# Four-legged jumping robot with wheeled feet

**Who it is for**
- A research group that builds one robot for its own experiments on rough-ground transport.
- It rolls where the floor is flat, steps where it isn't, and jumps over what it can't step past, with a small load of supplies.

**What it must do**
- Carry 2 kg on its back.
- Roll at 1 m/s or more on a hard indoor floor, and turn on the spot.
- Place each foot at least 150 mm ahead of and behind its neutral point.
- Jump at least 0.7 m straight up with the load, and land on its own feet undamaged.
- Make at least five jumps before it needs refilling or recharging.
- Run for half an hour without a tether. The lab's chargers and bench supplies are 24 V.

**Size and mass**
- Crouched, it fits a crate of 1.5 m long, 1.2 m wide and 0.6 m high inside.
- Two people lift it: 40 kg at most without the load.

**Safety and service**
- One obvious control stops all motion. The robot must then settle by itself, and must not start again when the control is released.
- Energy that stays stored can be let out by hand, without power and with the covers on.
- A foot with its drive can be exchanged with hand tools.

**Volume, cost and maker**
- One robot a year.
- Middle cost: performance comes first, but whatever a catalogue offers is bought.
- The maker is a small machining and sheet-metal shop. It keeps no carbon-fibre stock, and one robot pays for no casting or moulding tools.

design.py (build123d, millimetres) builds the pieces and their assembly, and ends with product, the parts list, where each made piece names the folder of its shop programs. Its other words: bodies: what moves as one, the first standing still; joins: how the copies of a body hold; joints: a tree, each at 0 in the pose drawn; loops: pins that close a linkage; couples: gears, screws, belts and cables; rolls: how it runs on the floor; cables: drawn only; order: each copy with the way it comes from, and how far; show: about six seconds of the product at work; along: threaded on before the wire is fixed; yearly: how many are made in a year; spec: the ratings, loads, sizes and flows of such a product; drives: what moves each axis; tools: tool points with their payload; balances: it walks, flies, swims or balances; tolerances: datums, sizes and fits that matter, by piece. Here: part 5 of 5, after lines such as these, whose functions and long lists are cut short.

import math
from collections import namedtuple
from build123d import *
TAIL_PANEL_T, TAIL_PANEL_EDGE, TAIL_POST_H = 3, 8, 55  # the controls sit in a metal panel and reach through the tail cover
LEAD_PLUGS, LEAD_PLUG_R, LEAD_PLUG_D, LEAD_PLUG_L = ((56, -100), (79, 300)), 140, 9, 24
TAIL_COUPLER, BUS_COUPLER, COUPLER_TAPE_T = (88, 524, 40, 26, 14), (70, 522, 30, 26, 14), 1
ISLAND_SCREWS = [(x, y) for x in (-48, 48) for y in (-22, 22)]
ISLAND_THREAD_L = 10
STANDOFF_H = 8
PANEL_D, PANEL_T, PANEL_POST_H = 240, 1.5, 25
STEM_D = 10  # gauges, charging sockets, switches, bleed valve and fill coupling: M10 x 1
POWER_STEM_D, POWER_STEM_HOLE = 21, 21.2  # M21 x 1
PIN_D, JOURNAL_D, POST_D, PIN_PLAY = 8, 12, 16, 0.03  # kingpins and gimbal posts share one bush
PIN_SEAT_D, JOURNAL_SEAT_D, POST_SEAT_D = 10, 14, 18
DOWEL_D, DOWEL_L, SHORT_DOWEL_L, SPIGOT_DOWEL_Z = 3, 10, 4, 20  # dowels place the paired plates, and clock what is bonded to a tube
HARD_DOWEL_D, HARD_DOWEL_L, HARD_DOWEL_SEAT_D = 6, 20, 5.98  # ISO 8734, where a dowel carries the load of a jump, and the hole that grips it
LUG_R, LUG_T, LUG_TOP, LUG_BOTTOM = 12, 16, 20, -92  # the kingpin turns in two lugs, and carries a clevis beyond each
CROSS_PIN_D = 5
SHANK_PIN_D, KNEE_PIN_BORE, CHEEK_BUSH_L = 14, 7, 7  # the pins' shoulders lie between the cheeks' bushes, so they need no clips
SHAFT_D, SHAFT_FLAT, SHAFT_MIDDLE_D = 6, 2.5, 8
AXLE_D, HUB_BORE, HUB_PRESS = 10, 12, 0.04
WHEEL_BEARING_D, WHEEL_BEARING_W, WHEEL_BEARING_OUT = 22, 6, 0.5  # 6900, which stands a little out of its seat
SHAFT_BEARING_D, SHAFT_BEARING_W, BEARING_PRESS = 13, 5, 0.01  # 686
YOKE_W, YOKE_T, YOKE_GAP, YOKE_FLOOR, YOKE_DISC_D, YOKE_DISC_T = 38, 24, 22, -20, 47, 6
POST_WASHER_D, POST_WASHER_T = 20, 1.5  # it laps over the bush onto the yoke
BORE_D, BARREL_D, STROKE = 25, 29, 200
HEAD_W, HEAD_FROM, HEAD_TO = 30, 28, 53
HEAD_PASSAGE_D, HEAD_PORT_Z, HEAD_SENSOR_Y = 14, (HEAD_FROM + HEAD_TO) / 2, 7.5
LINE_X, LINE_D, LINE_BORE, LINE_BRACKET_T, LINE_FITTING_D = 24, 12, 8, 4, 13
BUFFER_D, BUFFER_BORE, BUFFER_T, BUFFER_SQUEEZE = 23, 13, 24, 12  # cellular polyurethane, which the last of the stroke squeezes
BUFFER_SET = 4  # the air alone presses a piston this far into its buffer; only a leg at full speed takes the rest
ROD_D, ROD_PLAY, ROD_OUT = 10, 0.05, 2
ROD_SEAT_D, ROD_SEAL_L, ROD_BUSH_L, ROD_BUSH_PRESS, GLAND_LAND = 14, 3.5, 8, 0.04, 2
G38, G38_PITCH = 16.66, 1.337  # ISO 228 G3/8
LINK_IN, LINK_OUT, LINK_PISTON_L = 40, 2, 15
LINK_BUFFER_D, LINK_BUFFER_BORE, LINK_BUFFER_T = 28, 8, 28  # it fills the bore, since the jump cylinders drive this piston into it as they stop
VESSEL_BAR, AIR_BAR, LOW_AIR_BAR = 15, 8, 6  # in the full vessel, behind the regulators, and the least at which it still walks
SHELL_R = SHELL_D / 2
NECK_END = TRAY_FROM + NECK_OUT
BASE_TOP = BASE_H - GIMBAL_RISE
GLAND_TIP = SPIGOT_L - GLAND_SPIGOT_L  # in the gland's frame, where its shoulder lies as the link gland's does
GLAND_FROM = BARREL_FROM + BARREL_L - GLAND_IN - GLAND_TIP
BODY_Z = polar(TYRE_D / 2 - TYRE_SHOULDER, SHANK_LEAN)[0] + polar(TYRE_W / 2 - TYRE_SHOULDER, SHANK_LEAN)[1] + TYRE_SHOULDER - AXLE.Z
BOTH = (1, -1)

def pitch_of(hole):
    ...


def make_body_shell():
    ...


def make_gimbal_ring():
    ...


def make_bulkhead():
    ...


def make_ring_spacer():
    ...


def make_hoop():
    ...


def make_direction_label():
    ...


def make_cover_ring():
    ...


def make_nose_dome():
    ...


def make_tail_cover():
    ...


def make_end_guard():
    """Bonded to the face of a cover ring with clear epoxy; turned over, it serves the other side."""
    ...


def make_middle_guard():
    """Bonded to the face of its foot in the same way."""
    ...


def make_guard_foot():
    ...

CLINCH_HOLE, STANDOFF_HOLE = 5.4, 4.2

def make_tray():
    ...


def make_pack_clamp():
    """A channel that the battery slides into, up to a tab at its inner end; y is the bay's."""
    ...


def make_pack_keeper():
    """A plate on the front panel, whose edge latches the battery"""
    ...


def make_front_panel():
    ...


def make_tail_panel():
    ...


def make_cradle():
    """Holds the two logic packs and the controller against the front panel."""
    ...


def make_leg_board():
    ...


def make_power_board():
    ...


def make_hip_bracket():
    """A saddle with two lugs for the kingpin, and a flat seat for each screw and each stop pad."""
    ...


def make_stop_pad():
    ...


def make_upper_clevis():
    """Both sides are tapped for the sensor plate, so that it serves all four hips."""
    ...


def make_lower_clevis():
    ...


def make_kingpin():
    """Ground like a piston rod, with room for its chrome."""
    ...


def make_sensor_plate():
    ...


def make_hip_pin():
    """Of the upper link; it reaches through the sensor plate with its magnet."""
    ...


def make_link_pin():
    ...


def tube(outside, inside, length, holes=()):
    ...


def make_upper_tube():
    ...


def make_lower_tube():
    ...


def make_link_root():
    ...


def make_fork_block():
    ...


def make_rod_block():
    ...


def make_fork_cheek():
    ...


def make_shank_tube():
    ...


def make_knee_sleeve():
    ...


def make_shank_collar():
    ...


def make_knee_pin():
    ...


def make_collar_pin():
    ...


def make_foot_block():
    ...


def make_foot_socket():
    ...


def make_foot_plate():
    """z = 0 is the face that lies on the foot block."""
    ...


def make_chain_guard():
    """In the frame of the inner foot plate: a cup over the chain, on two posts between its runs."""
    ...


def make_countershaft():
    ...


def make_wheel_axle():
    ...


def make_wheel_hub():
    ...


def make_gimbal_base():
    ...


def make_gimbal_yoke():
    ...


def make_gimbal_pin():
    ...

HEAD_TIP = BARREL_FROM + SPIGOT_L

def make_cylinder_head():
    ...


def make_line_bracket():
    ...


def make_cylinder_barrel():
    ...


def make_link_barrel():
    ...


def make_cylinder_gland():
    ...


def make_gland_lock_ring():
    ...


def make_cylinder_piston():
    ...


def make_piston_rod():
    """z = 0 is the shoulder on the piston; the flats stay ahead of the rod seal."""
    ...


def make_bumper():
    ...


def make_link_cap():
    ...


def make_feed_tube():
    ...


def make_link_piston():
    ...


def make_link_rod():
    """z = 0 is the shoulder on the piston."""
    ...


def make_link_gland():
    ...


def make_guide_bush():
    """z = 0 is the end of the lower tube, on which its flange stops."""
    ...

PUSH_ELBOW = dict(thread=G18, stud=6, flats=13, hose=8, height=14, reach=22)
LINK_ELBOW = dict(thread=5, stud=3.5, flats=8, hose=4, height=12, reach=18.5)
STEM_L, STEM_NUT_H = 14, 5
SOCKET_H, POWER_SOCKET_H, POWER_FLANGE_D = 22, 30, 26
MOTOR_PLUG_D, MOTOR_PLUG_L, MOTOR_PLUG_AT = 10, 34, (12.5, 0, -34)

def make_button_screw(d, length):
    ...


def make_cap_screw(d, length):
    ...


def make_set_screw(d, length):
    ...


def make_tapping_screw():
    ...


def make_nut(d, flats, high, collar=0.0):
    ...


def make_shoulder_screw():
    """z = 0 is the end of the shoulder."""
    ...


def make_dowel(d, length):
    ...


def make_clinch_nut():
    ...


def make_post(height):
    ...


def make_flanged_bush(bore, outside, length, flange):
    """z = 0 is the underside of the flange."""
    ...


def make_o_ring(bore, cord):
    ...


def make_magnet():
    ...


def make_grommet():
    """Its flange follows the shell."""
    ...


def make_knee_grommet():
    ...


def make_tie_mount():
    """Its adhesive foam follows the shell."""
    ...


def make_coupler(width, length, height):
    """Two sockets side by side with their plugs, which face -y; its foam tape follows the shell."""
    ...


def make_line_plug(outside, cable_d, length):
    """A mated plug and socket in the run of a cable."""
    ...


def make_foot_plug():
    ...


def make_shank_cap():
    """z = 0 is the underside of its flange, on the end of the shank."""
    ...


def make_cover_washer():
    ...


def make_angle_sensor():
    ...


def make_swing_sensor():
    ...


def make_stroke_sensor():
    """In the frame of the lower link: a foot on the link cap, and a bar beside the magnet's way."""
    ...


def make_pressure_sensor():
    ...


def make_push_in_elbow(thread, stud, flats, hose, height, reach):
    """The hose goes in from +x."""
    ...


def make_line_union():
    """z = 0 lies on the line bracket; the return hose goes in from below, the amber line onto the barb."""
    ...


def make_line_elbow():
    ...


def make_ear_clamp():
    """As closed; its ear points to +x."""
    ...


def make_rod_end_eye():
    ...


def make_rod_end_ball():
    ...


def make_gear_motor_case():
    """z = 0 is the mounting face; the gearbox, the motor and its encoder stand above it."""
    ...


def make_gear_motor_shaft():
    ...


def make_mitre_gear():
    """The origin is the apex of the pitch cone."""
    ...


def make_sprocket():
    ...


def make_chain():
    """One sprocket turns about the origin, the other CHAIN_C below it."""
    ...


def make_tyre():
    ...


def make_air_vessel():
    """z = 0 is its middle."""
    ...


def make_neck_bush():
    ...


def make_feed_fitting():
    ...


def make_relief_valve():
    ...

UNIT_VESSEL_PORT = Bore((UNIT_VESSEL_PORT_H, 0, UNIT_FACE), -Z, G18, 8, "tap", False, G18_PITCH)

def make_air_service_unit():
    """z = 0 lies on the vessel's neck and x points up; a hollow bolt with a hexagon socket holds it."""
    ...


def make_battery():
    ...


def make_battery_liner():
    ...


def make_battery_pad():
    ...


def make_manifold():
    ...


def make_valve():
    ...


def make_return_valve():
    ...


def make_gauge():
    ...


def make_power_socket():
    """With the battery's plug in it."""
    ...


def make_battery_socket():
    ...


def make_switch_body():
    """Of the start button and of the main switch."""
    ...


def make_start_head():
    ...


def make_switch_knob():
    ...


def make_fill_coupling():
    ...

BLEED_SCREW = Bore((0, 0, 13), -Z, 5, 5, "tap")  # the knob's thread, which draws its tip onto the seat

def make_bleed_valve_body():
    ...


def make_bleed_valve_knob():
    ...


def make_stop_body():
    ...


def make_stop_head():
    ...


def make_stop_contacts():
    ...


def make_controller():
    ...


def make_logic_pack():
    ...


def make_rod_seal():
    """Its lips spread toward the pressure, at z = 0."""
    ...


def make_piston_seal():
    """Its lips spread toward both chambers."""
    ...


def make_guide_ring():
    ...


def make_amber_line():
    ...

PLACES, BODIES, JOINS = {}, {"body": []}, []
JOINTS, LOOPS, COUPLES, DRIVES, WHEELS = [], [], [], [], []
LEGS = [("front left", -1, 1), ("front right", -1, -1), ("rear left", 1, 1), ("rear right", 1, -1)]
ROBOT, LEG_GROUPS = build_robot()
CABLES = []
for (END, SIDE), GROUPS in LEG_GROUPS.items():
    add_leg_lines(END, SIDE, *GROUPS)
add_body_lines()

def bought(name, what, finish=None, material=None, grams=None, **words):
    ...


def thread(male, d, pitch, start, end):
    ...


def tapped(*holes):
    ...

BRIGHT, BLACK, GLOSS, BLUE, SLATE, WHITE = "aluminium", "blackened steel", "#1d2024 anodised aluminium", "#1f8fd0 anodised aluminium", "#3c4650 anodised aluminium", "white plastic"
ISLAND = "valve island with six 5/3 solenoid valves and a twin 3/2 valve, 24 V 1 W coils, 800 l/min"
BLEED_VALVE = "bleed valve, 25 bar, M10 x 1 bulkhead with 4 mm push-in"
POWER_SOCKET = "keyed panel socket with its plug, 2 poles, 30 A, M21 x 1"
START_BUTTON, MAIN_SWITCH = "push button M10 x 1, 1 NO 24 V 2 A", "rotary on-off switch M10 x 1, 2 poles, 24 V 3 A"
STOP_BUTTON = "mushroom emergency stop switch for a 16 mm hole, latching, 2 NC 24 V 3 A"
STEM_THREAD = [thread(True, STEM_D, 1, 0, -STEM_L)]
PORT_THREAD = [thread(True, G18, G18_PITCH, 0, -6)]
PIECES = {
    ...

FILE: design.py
    **bought("Air vessel", "aluminium air receiver 11 l, 16 bar, two G3/8 necks", BRIGHT, "aluminium", 2300, threads=[thread(False, G38, G38_PITCH, end * NECK_END, end * (NECK_END - 14)) for end in BOTH]),
    **bought("Feed fitting", "push-in distributor G1/8 with three outlets for 4 mm tube, brass, 20 bar", "brass", "brass", 38, threads=PORT_THREAD),
    **bought("Relief valve", "safety relief valve G1/8, 16 bar, with lifting ring and gauge tapping", "brass", "brass", 35, threads=PORT_THREAD),
    **bought("Air service unit", "regulator 16 to 8 bar, 4000 l/min, with 24 V 2 W shut-off and dump valve, G3/8 banjo inlet, two 10 mm push-in outlets", "grey plastic", "aluminium", 420,
             threads=[thread(True, G38, G38_PITCH, 0, -10), *tapped(UNIT_VESSEL_PORT)]),
    **bought("Valve manifold", ISLAND, BRIGHT, "aluminium", 270, threads=[thread(False, 4, 0.7, (x, y, 0), (x, y, ISLAND_THREAD_L)) for x, y in ISLAND_SCREWS]),
    **bought("Valve", ISLAND, "grey plastic", "aluminium", 70),  # the reducers for the 4 mm hoses and the exhaust silencers are left off
    **bought("Return valve", ISLAND, "grey plastic", "aluminium", 110),
    **bought("Pressure gauge", "panel pressure gauge 40, 0 to 25 bar, M10 x 1 with 4 mm push-in", "#666b6c paint", "steel", 45, threads=STEM_THREAD),
    **bought("Fill coupling", "quick-coupling plug with check valve, 20 bar, M10 x 1 bulkhead with 4 mm push-in", "brass", "brass", 25, threads=STEM_THREAD),

    **bought("Bleed valve body", BLEED_VALVE, "brass", "brass", 19, threads=STEM_THREAD + tapped(BLEED_SCREW)),
    **bought("Bleed valve knob", BLEED_VALVE, "brass", "brass", 12, threads=[thread(True, BLEED_SCREW.d, pitch_of(BLEED_SCREW), 8, 15)]),
    **bought("Battery", "lithium-ion battery pack 24 V 4 Ah, 30 A, slide-in case with a latch groove, with protection and thermistor", "#b89a62 plastic", "plastic", 680),
    **bought("Battery liner", "self-adhesive felt 2 thick", "dark grey felt", "felt", 12),
    **bought("Battery pad", "self-adhesive foam pad 40 x 12 x 3", "black rubber", "foam rubber EPDM", 0.3),
    **bought("Battery socket", "keyed panel socket, 3 poles, 15 A, M10 x 1", "#2f6fc0 plastic", "pa6", 12, threads=STEM_THREAD),
    **bought("Power socket", POWER_SOCKET, "#2f6fc0 plastic", "pa6", 26, threads=[thread(True, POWER_STEM_D, 1, 0, -STEM_L)]),
    **bought("Power socket nut", POWER_SOCKET, "black plastic", "pa6", 1.2, threads=[thread(False, POWER_STEM_D, 1, 0, STEM_NUT_H)]),
    **bought("Logic pack", "lithium-ion battery pack 7.4 V 1.4 Ah with protection and thermistor", "#7cc043 plastic", "plastic", 85),
    **bought("Controller", "radio controller module with inertial sensor and RS-485, 7.4 V 1 W", WHITE, "ABS", 22),
    **bought("Start button body", START_BUTTON, "black plastic", "pa6", 5, threads=STEM_THREAD),
    **bought("Start button head", START_BUTTON, "green plastic", "pa6", 1),
    **bought("Main switch body", MAIN_SWITCH, "black plastic", "pa6", 6, threads=STEM_THREAD),
    **bought("Main switch knob", MAIN_SWITCH, "black plastic", "pa6", 2),
    **bought("Stop button body", STOP_BUTTON, "black plastic", "pa6", 5, threads=[thread(True, 16, 1, -9.5, -0.5)]),
    **bought("Stop button head", STOP_BUTTON, "red plastic", "pa6", 6),
    **bought("Stop button nut", STOP_BUTTON, "grey plastic", "pa6", 1.5, threads=[thread(False, 16, 1, 0, 4)]),
    **bought("Stop button contacts", STOP_BUTTON, "grey plastic", "pa6", 5),
}


def pose(stroke, link=0, stride=0):
    """All cylinders at that stroke; a stride swings one diagonal pair of feet forward and the other back."""
    moves = {}
    for name, end, side in LEGS:
        moves |= {f"{name} outer cylinder": stroke + stride * side, f"{name} inner cylinder": stroke - stride * side, f"{name} link piston": link}
    return moves


SHOW = [{"move": {"roll": 400, **pose(0)}, "seconds": 1.2},  # run up in the crouch
        {"move": pose(STROKE - BUFFER_SQUEEZE + BUFFER_SET, -LINK_IN), "seconds": 0.6},  # jump
        {"move": pose(STROKE / 2, -LINK_IN / 2), "seconds": 1},  # land softly
        {"move": pose(STROKE / 2, -LINK_IN / 2, 40), "seconds": 0.9},  # step
        {"move": pose(STROKE / 2, -LINK_IN / 2, -40), "seconds": 1.2},
        {"move": pose(0), "seconds": 1.1}]

# Dowel and cross pin holes are reamed through both pieces at assembly, and these stay together as marked pairs
TOLERANCES = {"together": [["Fork block", "Fork cheek"], ["Rod block", "Fork cheek"], ["Foot block", "Foot plate"], ["Kingpin", "Upper clevis"], ["Kingpin", "Lower clevis"]]}

# The two air ways of a jump cylinder: through the elbow behind the piston, and through the amber line ahead of it
CYLINDER = LEG_GROUPS[-1, 1][-1]
FLOWS = [{"of": "air", "bar": AIR_BAR, "in": CYLINDER.point(start), "out": CYLINDER.point(end), "bore": bore} for start, end, bore in (
    (Vector(-HEAD_W / 2 - PUSH_ELBOW["height"], 0, HEAD_PORT_Z) + CYLINDER.to_hip * (PUSH_ELBOW["reach"] - 2), (0, 0, HEAD_TIP - 2), 5.5),
    ((LINE_X, 0, HEAD_TO + 2), (0, (ROD_D + BORE_D) / 4, GLAND_FROM + GLAND_TIP - BUFFER_T - 10), 1))]

if __name__ == "__main__":
    body_shell = make_body_shell()
    gimbal_ring = make_gimbal_ring()
    bulkhead = make_bulkhead()
    ring_spacer = make_ring_spacer()
    hoop = make_hoop()
    direction_label = make_direction_label()
    cover_ring = make_cover_ring()
    nose_dome = make_nose_dome()
    tail_cover = make_tail_cover()
    end_guard = make_end_guard()
    middle_guard = make_middle_guard()
    guard_foot = make_guard_foot()
    tray = make_tray()
    pack_clamp = make_pack_clamp()
    front_panel = make_front_panel()
    pack_keeper = make_pack_keeper()
    tail_panel = make_tail_panel()
    cradle = make_cradle()
    leg_board = make_leg_board()
    power_board = make_power_board()
    hip_bracket = make_hip_bracket()
    stop_pad = make_stop_pad()
    upper_clevis = make_upper_clevis()
    lower_clevis = make_lower_clevis()
    kingpin = make_kingpin()
    sensor_plate = make_sensor_plate()
    link_pin = make_link_pin()
    hip_pin = make_hip_pin()
    upper_tube = make_upper_tube()
    lower_tube = make_lower_tube()
    shank_tube = make_shank_tube()
    link_root = make_link_root()
    fork_block = make_fork_block()
    rod_block = make_rod_block()
    fork_cheek = make_fork_cheek()
    knee_sleeve = make_knee_sleeve()
    shank_collar = make_shank_collar()
    knee_pin = make_knee_pin()
    collar_pin = make_collar_pin()
    foot_block = make_foot_block()
    foot_socket = make_foot_socket()
    foot_plate = make_foot_plate()
    chain_guard = make_chain_guard()
    countershaft = make_countershaft()
    wheel_axle = make_wheel_axle()
    wheel_hub = make_wheel_hub()
    gimbal_base = make_gimbal_base()
    gimbal_yoke = make_gimbal_yoke()
    gimbal_pin = make_gimbal_pin()
    cylinder_head = make_cylinder_head()
    line_bracket = make_line_bracket()
    cylinder_barrel = make_cylinder_barrel()
    cylinder_gland = make_cylinder_gland()
    gland_lock_ring = make_gland_lock_ring()
    cylinder_piston = make_cylinder_piston()
    piston_rod = make_piston_rod()
    bumper = make_bumper()
    link_cap = make_link_cap()
    link_barrel = make_link_barrel()
    link_gland = make_link_gland()
    link_piston = make_link_piston()
    link_rod = make_link_rod()
    feed_tube = make_feed_tube()
    guide_bush = make_guide_bush()
    button_screw_m3x8 = make_button_screw(3, 8)
    button_screw_m3x10 = make_button_screw(3, 10)
    button_screw_m4x10 = make_button_screw(4, 10)
    button_screw_m4x12 = make_button_screw(4, 12)
    button_screw_m4x14 = make_button_screw(4, 14)
    button_screw_m4x20 = make_button_screw(4, 20)
    button_screw_m6x10 = make_button_screw(6, 10)
    cap_screw_m3x16 = make_cap_screw(3, 16)
    cap_screw_m5x20 = make_cap_screw(5, 20)
    cap_screw_m6x20 = make_cap_screw(6, 20)
    set_screw_m4x4 = make_set_screw(4, 4)
    set_screw_m4x6 = make_set_screw(4, 6)
    o_ring_4x1_8 = make_o_ring(4, 1.8)
    o_ring_21_5x2 = make_o_ring(21.5, 2)
    o_ring_26_5x2 = make_o_ring(26.5, 2)
    dowel_3x4 = make_dowel(DOWEL_D, SHORT_DOWEL_L)
    dowel_3x10 = make_dowel(DOWEL_D, DOWEL_L)
    dowel_5x24 = make_dowel(CROSS_PIN_D, 2 * LUG_R)
    dowel_6x20 = make_dowel(HARD_DOWEL_D, HARD_DOWEL_L)
    bearing_686_inner_ring = tube(8.2, SHAFT_D, SHAFT_BEARING_W)
    bearing_686_outer_ring = tube(SHAFT_BEARING_D, 8.26, SHAFT_BEARING_W)
    bearing_6900_inner_ring = tube(13.8, AXLE_D, WHEEL_BEARING_W)
    bearing_6900_outer_ring = tube(WHEEL_BEARING_D, 13.86, WHEEL_BEARING_W)
    tapping_screw = make_tapping_screw()
    thin_nut_m6 = make_nut(6, 10, 3)
    thin_nut_m10x1 = make_nut(STEM_D, 16, STEM_NUT_H)
    lock_nut_m8 = make_nut(8, 13, 6.8, 2.4)
    clinch_nut = make_clinch_nut()
    clinch_standoff = tube(STANDOFF_HOLE, 3, STANDOFF_H)
    magnet = make_magnet()
    panel_post = make_post(PANEL_POST_H)
    tail_post = make_post(TAIL_POST_H)
    shoulder_screw = make_shoulder_screw()
    post_washer = tube(POST_WASHER_D, 6.4, POST_WASHER_T)
    cheek_bush = make_flanged_bush(JOURNAL_D, JOURNAL_SEAT_D, CHEEK_BUSH_L, 20)
    swivel_bush = make_flanged_bush(POST_D, POST_SEAT_D, YOKE_FLOOR - BASE_TOP, 24)
    piston_seal = make_piston_seal()
    guide_ring = make_guide_ring()
    buffer = tube(BUFFER_D, BUFFER_BORE, BUFFER_T)
    link_buffer = tube(LINK_BUFFER_D, LINK_BUFFER_BORE, LINK_BUFFER_T)
    ear_clamp = make_ear_clamp()
    tie_mount = make_tie_mount()
    lead_plug = make_line_plug(LEAD_PLUG_D, 4, LEAD_PLUG_L)
    tail_coupler = make_coupler(*TAIL_COUPLER[2:])
    bus_coupler = make_coupler(*BUS_COUPLER[2:])
    motor_plug = make_line_plug(MOTOR_PLUG_D, 5, MOTOR_PLUG_L)
    pin_bush = make_flanged_bush(PIN_D, PIN_SEAT_D, 5.5, 15)
    rod_bush = tube(ROD_SEAT_D + ROD_BUSH_PRESS, ROD_D, ROD_BUSH_L)
    rod_seal = make_rod_seal()
    grommet = make_grommet()
    knee_grommet = make_knee_grommet()
    foot_plug = make_foot_plug()
    shank_cap = make_shank_cap()
    cover_washer = make_cover_washer()
    neck_bush = make_neck_bush()
    rod_end_eye = make_rod_end_eye()
    rod_end_ball = make_rod_end_ball()
    angle_sensor = make_angle_sensor()
    swing_sensor = make_swing_sensor()
    stroke_sensor = make_stroke_sensor()
    pressure_sensor = make_pressure_sensor()
    push_elbow = make_push_in_elbow(**PUSH_ELBOW)
    link_elbow = make_push_in_elbow(**LINK_ELBOW)
    line_union = make_line_union()
    line_elbow = make_line_elbow()
    amber_line = make_amber_line()
    gear_motor = make_gear_motor_case()
    gear_motor_shaft = make_gear_motor_shaft()
    mitre_gear = make_mitre_gear()
    sprocket = make_sprocket()
    chain = make_chain()
    tyre = make_tyre()
    air_vessel = make_air_vessel()
    feed_fitting = make_feed_fitting()
    relief_valve = make_relief_valve()
    air_service_unit = make_air_service_unit()
    valve_manifold = make_manifold()
    valve = make_valve()
    return_valve = make_return_valve()
    pressure_gauge = make_gauge()
    fill_coupling = make_fill_coupling()
    bleed_valve_body = make_bleed_valve_body()
    bleed_valve_knob = make_bleed_valve_knob()
    battery = make_battery()
    battery_liner = make_battery_liner()
    battery_pad = make_battery_pad()
    battery_socket = make_battery_socket()
    power_socket_body = make_power_socket()
    power_socket_nut = tube(POWER_FLANGE_D, POWER_STEM_D, STEM_NUT_H)
    logic_pack = make_logic_pack()
    controller = make_controller()
    start_button_body = make_switch_body()
    start_button_head = make_start_head()
    main_switch_body = make_switch_body()
    main_switch_knob = make_switch_knob()
    stop_button_body = make_stop_body()
    stop_button_head = make_stop_head()
    stop_button_nut = tube(20, 16, 4)
    stop_button_contacts = make_stop_contacts()

    assembly = Compound(children=[
        PLACES["Body shell"][0] * body_shell,  # Body shell-1
        *[place * gimbal_ring for place in PLACES["Gimbal ring"]],  # Gimbal ring
        *[place * bulkhead for place in PLACES["Bulkhead"]],  # Bulkhead
        *[place * ring_spacer for place in PLACES["Ring spacer"]],  # Ring spacer
        *[place * hoop for place in PLACES["Hoop"]],  # Hoop
        PLACES["Direction label"][0] * direction_label,  # Direction label-1
        *[place * cover_ring for place in PLACES["Cover ring"]],  # Cover ring
        PLACES["Nose dome"][0] * nose_dome,  # Nose dome-1
        PLACES["Tail cover"][0] * tail_cover,  # Tail cover-1
        *[place * end_guard for place in PLACES["End guard"]],  # End guard
        *[place * middle_guard for place in PLACES["Middle guard"]],  # Middle guard
        *[place * guard_foot for place in PLACES["Guard foot"]],  # Guard foot
        *[place * tray for place in PLACES["Tray"]],  # Tray
        PLACES["Pack clamp"][0] * pack_clamp,  # Pack clamp-1
        PLACES["Front panel"][0] * front_panel,  # Front panel-1
        PLACES["Pack keeper"][0] * pack_keeper,  # Pack keeper-1
        PLACES["Tail panel"][0] * tail_panel,  # Tail panel-1
        PLACES["Cradle"][0] * cradle,  # Cradle-1
        *[place * leg_board for place in PLACES["Leg board"]],  # Leg board
        PLACES["Power board"][0] * power_board,  # Power board-1
        *[place * hip_bracket for place in PLACES["Hip bracket"]],  # Hip bracket
        *[place * stop_pad for place in PLACES["Stop pad"]],  # Stop pad
        *[place * upper_clevis for place in PLACES["Upper clevis"]],  # Upper clevis
        *[place * lower_clevis for place in PLACES["Lower clevis"]],  # Lower clevis
        *[place * kingpin for place in PLACES["Kingpin"]],  # Kingpin
        *[place * sensor_plate for place in PLACES["Sensor plate"]],  # Sensor plate
        *[place * link_pin for place in PLACES["Link pin"]],  # Link pin
        *[place * hip_pin for place in PLACES["Hip pin"]],  # Hip pin
        *[place * upper_tube for place in PLACES["Upper tube"]],  # Upper tube
        *[place * lower_tube for place in PLACES["Lower tube"]],  # Lower tube
        *[place * shank_tube for place in PLACES["Shank tube"]],  # Shank tube
        *[place * link_root for place in PLACES["Link root"]],  # Link root
        *[place * fork_block for place in PLACES["Fork block"]],  # Fork block
        *[place * rod_block for place in PLACES["Rod block"]],  # Rod block
        *[place * fork_cheek for place in PLACES["Fork cheek"]],  # Fork cheek
        *[place * knee_sleeve for place in PLACES["Knee sleeve"]],  # Knee sleeve
        *[place * shank_collar for place in PLACES["Shank collar"]],  # Shank collar
        *[place * knee_pin for place in PLACES["Knee pin"]],  # Knee pin
        *[place * collar_pin for place in PLACES["Collar pin"]],  # Collar pin
        *[place * foot_block for place in PLACES["Foot block"]],  # Foot block
        *[place * foot_socket for place in PLACES["Foot socket"]],  # Foot socket
        *[place * foot_plate for place in PLACES["Foot plate"]],  # Foot plate
        *[place * chain_guard for place in PLACES["Chain guard"]],  # Chain guard
        *[place * countershaft for place in PLACES["Countershaft"]],  # Countershaft
        *[place * wheel_axle for place in PLACES["Wheel axle"]],  # Wheel axle
        *[place * wheel_hub for place in PLACES["Wheel hub"]],  # Wheel hub
        *[place * gimbal_base for place in PLACES["Gimbal base"]],  # Gimbal base
        *[place * gimbal_yoke for place in PLACES["Gimbal yoke"]],  # Gimbal yoke
        *[place * gimbal_pin for place in PLACES["Gimbal pin"]],  # Gimbal pin
        *[place * cylinder_head for place in PLACES["Cylinder head"]],  # Cylinder head
        *[place * line_bracket for place in PLACES["Line bracket"]],  # Line bracket
        *[place * cylinder_barrel for place in PLACES["Cylinder barrel"]],  # Cylinder barrel
        *[place * cylinder_gland for place in PLACES["Cylinder gland"]],  # Cylinder gland
        *[place * gland_lock_ring for place in PLACES["Gland lock ring"]],  # Gland lock ring
        *[place * cylinder_piston for place in PLACES["Cylinder piston"]],  # Cylinder piston
        *[place * piston_rod for place in PLACES["Piston rod"]],  # Piston rod
        *[place * bumper for place in PLACES["Bumper"]],  # Bumper
        *[place * link_cap for place in PLACES["Link cap"]],  # Link cap
        *[place * link_barrel for place in PLACES["Link barrel"]],  # Link barrel
        *[place * link_gland for place in PLACES["Link gland"]],  # Link gland
        *[place * link_piston for place in PLACES["Link piston"]],  # Link piston
        *[place * link_rod for place in PLACES["Link rod"]],  # Link rod
        *[place * feed_tube for place in PLACES["Feed tube"]],  # Feed tube
        *[place * guide_bush for place in PLACES["Guide bush"]],  # Guide bush
        *[place * button_screw_m3x8 for place in PLACES["Button screw M3x8"]],  # Button screw M3x8
        *[place * button_screw_m3x10 for place in PLACES["Button screw M3x10"]],  # Button screw M3x10
        *[place * button_screw_m4x10 for place in PLACES["Button screw M4x10"]],  # Button screw M4x10
        *[place * button_screw_m4x12 for place in PLACES["Button screw M4x12"]],  # Button screw M4x12
        *[place * button_screw_m4x14 for place in PLACES["Button screw M4x14"]],  # Button screw M4x14
        *[place * button_screw_m4x20 for place in PLACES["Button screw M4x20"]],  # Button screw M4x20
        *[place * button_screw_m6x10 for place in PLACES["Button screw M6x10"]],  # Button screw M6x10
        *[place * cap_screw_m3x16 for place in PLACES["Cap screw M3x16"]],  # Cap screw M3x16
        *[place * cap_screw_m5x20 for place in PLACES["Cap screw M5x20"]],  # Cap screw M5x20
        *[place * cap_screw_m6x20 for place in PLACES["Cap screw M6x20"]],  # Cap screw M6x20
        *[place * set_screw_m4x4 for place in PLACES["Set screw M4x4"]],  # Set screw M4x4
        *[place * set_screw_m4x6 for place in PLACES["Set screw M4x6"]],  # Set screw M4x6
        *[place * o_ring_4x1_8 for place in PLACES["O-ring 4x1.8"]],  # O-ring 4x1.8
        *[place * o_ring_21_5x2 for place in PLACES["O-ring 21.5x2"]],  # O-ring 21.5x2
        *[place * o_ring_26_5x2 for place in PLACES["O-ring 26.5x2"]],  # O-ring 26.5x2
        *[place * dowel_3x4 for place in PLACES["Dowel 3x4"]],  # Dowel 3x4
        *[place * dowel_3x10 for place in PLACES["Dowel 3x10"]],  # Dowel 3x10
        *[place * dowel_5x24 for place in PLACES["Dowel 5x24"]],  # Dowel 5x24
        *[place * dowel_6x20 for place in PLACES["Dowel 6x20"]],  # Dowel 6x20
        *[place * bearing_686_inner_ring for place in PLACES["Bearing 686 inner ring"]],  # Bearing 686 inner ring
        *[place * bearing_686_outer_ring for place in PLACES["Bearing 686 outer ring"]],  # Bearing 686 outer ring
        *[place * bearing_6900_inner_ring for place in PLACES["Bearing 6900 inner ring"]],  # Bearing 6900 inner ring
        *[place * bearing_6900_outer_ring for place in PLACES["Bearing 6900 outer ring"]],  # Bearing 6900 outer ring
        *[place * tapping_screw for place in PLACES["Tapping screw"]],  # Tapping screw
        *[place * thin_nut_m6 for place in PLACES["Thin nut M6"]],  # Thin nut M6
        *[place * thin_nut_m10x1 for place in PLACES["Thin nut M10x1"]],  # Thin nut M10x1
        *[place * lock_nut_m8 for place in PLACES["Lock nut M8"]],  # Lock nut M8
        *[place * clinch_nut for place in PLACES["Clinch nut"]],  # Clinch nut
        *[place * clinch_standoff for place in PLACES["Clinch standoff"]],  # Clinch standoff
        *[place * magnet for place in PLACES["Magnet"]],  # Magnet
        *[place * panel_post for place in PLACES["Panel post"]],  # Panel post
        *[place * tail_post for place in PLACES["Tail post"]],  # Tail post
        *[place * shoulder_screw for place in PLACES["Shoulder screw"]],  # Shoulder screw
        *[place * post_washer for place in PLACES["Post washer"]],  # Post washer
        *[place * cheek_bush for place in PLACES["Cheek bush"]],  # Cheek bush
        *[place * swivel_bush for place in PLACES["Swivel bush"]],  # Swivel bush
        *[place * piston_seal for place in PLACES["Piston seal"]],  # Piston seal
        *[place * guide_ring for place in PLACES["Guide ring"]],  # Guide ring
        *[place * buffer for place in PLACES["Buffer"]],  # Buffer
        *[place * link_buffer for place in PLACES["Link buffer"]],  # Link buffer
        *[place * ear_clamp for place in PLACES["Ear clamp"]],  # Ear clamp
        *[place * tie_mount for place in PLACES["Tie mount"]],  # Tie mount
        *[place * lead_plug for place in PLACES["Lead plug"]],  # Lead plug
        PLACES["Tail coupler"][0] * tail_coupler,  # Tail coupler-1
        PLACES["Bus coupler"][0] * bus_coupler,  # Bus coupler-1
        *[place * motor_plug for place in PLACES["Motor plug"]],  # Motor plug
        *[place * pin_bush for place in PLACES["Pin bush"]],  # Pin bush
        *[place * rod_bush for place in PLACES["Rod bush"]],  # Rod bush
        *[place * rod_seal for place in PLACES["Rod seal"]],  # Rod seal
        *[place * grommet for place in PLACES["Grommet"]],  # Grommet
        *[place * knee_grommet for place in PLACES["Knee grommet"]],  # Knee grommet
        *[place * foot_plug for place in PLACES["Foot plug"]],  # Foot plug
        *[place * shank_cap for place in PLACES["Shank cap"]],  # Shank cap
        *[place * cover_washer for place in PLACES["Cover washer"]],  # Cover washer
        *[place * neck_bush for place in PLACES["Neck bush"]],  # Neck bush
        *[place * rod_end_eye for place in PLACES["Rod end eye"]],  # Rod end eye
        *[place * rod_end_ball for place in PLACES["Rod end ball"]],  # Rod end ball
        *[place * angle_sensor for place in PLACES["Angle sensor"]],  # Angle sensor
        *[place * swing_sensor for place in PLACES["Swing sensor"]],  # Swing sensor
        *[place * stroke_sensor for place in PLACES["Stroke sensor"]],  # Stroke sensor
        *[place * pressure_sensor for place in PLACES["Pressure sensor"]],  # Pressure sensor
        *[place * push_elbow for place in PLACES["Push elbow"]],  # Push elbow
        *[place * link_elbow for place in PLACES["Link elbow"]],  # Link elbow
        *[place * line_union for place in PLACES["Line union"]],  # Line union
        *[place * line_elbow for place in PLACES["Line elbow"]],  # Line elbow
        *[place * amber_line for place in PLACES["Amber line"]],  # Amber line
        *[place * gear_motor for place in PLACES["Gear motor"]],  # Gear motor
        *[place * gear_motor_shaft for place in PLACES["Gear motor shaft"]],  # Gear motor shaft
        *[place * mitre_gear for place in PLACES["Mitre gear"]],  # Mitre gear
        *[place * sprocket for place in PLACES["Sprocket"]],  # Sprocket
        *[place * chain for place in PLACES["Chain"]],  # Chain
        *[place * tyre for place in PLACES["Tyre"]],  # Tyre
        PLACES["Air vessel"][0] * air_vessel,  # Air vessel-1
        PLACES["Feed fitting"][0] * feed_fitting,  # Feed fitting-1
        PLACES["Relief valve"][0] * relief_valve,  # Relief valve-1
        *[place * air_service_unit for place in PLACES["Air service unit"]],  # Air service unit
        *[place * valve_manifold for place in PLACES["Valve manifold"]],  # Valve manifold
        *[place * valve for place in PLACES["Valve"]],  # Valve
        *[place * return_valve for place in PLACES["Return valve"]],  # Return valve
        *[place * pressure_gauge for place in PLACES["Pressure gauge"]],  # Pressure gauge
        PLACES["Fill coupling"][0] * fill_coupling,  # Fill coupling-1
        PLACES["Bleed valve body"][0] * bleed_valve_body,  # Bleed valve body-1
        PLACES["Bleed valve knob"][0] * bleed_valve_knob,  # Bleed valve knob-1
        PLACES["Battery"][0] * battery,  # Battery-1
        PLACES["Battery liner"][0] * battery_liner,  # Battery liner-1
        *[place * battery_pad for place in PLACES["Battery pad"]],  # Battery pad
        *[place * battery_socket for place in PLACES["Battery socket"]],  # Battery socket
        PLACES["Power socket"][0] * power_socket_body,  # Power socket-1
        PLACES["Power socket nut"][0] * power_socket_nut,  # Power socket nut-1
        *[place * logic_pack for place in PLACES["Logic pack"]],  # Logic pack
        PLACES["Controller"][0] * controller,  # Controller-1
        PLACES["Start button body"][0] * start_button_body,  # Start button body-1
        PLACES["Start button head"][0] * start_button_head,  # Start button head-1
        PLACES["Main switch body"][0] * main_switch_body,  # Main switch body-1
        PLACES["Main switch knob"][0] * main_switch_knob,  # Main switch knob-1
        PLACES["Stop button body"][0] * stop_button_body,  # Stop button body-1
        PLACES["Stop button head"][0] * stop_button_head,  # Stop button head-1
        PLACES["Stop button nut"][0] * stop_button_nut,  # Stop button nut-1
        PLACES["Stop button contacts"][0] * stop_button_contacts,  # Stop button contacts-1
    ])

product = {
    "name": "AirHopper pneumatic jumping robot",
    "yearly": 1,
    "pieces": PIECES,
    "bodies": BODIES,
    # Flanged bushes, 3 mm dowels and the bearings' inner rings are drawn at their nominal size, without the interference that their tolerance gives
    # Threads in metal get medium thread lock, those of the air fittings and pistons sealant, and those in the cover rings nothing
    "joins": JOINS,
    # The ranges of the passive pivots are those through which the controller lets the cylinders take them.
    "joints": JOINTS,
    "loops": LOOPS,
    "couples": COUPLES,
    # In a jump the rod sides stand open to the air, and the valves shut after 80 of the stroke; the air expands, and the robot rises about 830.
    # The pistons reach 3.1 m/s and end on their buffers with about 1.8 kN; pins, posts and rods are sized for 3 kN, which a valve that sticks open gives.
    # The link piston pulls 503 N. The rest of the lower link's load goes into the tyre as side force, for which a grip of 0.25 is enough.
    # The cylinders' forces are pressure times area, without the 15 to 20 N that their seals take
    "drives": DRIVES,
    "rolls": {"along": [0, -1, 0], "wheels": WHEELS},
    "balances": True,
    "tools": [{"on": "Body shell-1", "at": [0, 0, round(BODY_Z + SHELL_R, 2)], "payload_kg": 2}],
    "order": ROBOT.steps,
    "tolerances": TOLERANCES,
    # Supplies
    #   24 V, 14 A with all wheels at their rated torque and 20.5 A at their peak: battery, 30 A socket and the XT60 plug J1 of the power board, by cores of 2.5 mm2;
    #   then a 25 A fuse, the switch Q3 to Q5, a 7.5 A fuse for each of J3 to J6, and a 4 mm red cable, 2 x 0.75 mm2, to J1 of each leg board.
    #   5 V, 0.2 A on each leg board: its converter U1, for microcontroller, encoder, sensors and bus.
    #   7.4 V, 0.15 A: the two logic packs, each through its own fuse (power board J9, J10), the second pole of the main switch, and J11 to the controller.
    #   Charging: the socket in the tail panel has a pole for the battery (through J8, a fuse and the right socket) and one for the logic packs.
    #   Air: the coupling fills the vessel to 15 bar; the unit on each neck gives its island 8 bar; relief valve at 16 bar. The 77 l between these make six jumps of 13 l.
    #   The bleed valve empties the vessel without power, and blows out its water when the robot is stood nose up.
    # Drivers and inputs of each leg board
    #   Wheel motor (3.1 A, 4.9 A at peak) and its encoder: bridge U2 and J2, by the 5 mm cable inside upper link and shank.
    #   Six valve coils (42 mA each) for the two jump cylinders and the link piston: Q1 to Q6 and J3, by a 4 mm cable. Return valve: Q7 and J4, by a 3 mm cable. F1 guards them.
    #   Angle sensors of swing and lift, and the link piston's stroke sensor: J5 to J7, by 2.5 mm leads. Pressure sensors: J8 and J9, by the white leads.
    #   Controller: RS-485 at J10 and J11, by a 3 mm cable from board to board, through the grey coupler.
    # Main switch, stop button and start button reach power board J2 by the 6 mm cable along the back, through the tan coupler. The start button opens both air service units (83 mA each)
    # and charges the 24 V rail through a resistor; after 40 ms the latch Q1 holds and the switch Q3 to Q5 closes. Both are transistors, which the 50 g of a take-off
    # can't shake open, and both outlast a contact's bounce. The stop button cuts the service units with one contact and the switch with the other:
    # motors and valves are cut, the vessel is shut off, the cylinders blow down, and the robot sinks into its crouch. Releasing it starts nothing.
    "cables": CABLES,
    "show": SHOW,
    "spec": {"size": [None, 1290, 527], "grams": 32900, "volts": 24, "watts": 120, "run_hours": 0.5, "flows": FLOWS,
             "loads": [{"in": "Cylinder barrel-1", "bar": AIR_BAR}, {"in": "Link barrel-1", "bar": AIR_BAR}, {"in": "Air vessel-1", "bar": VESSEL_BAR}]},
}
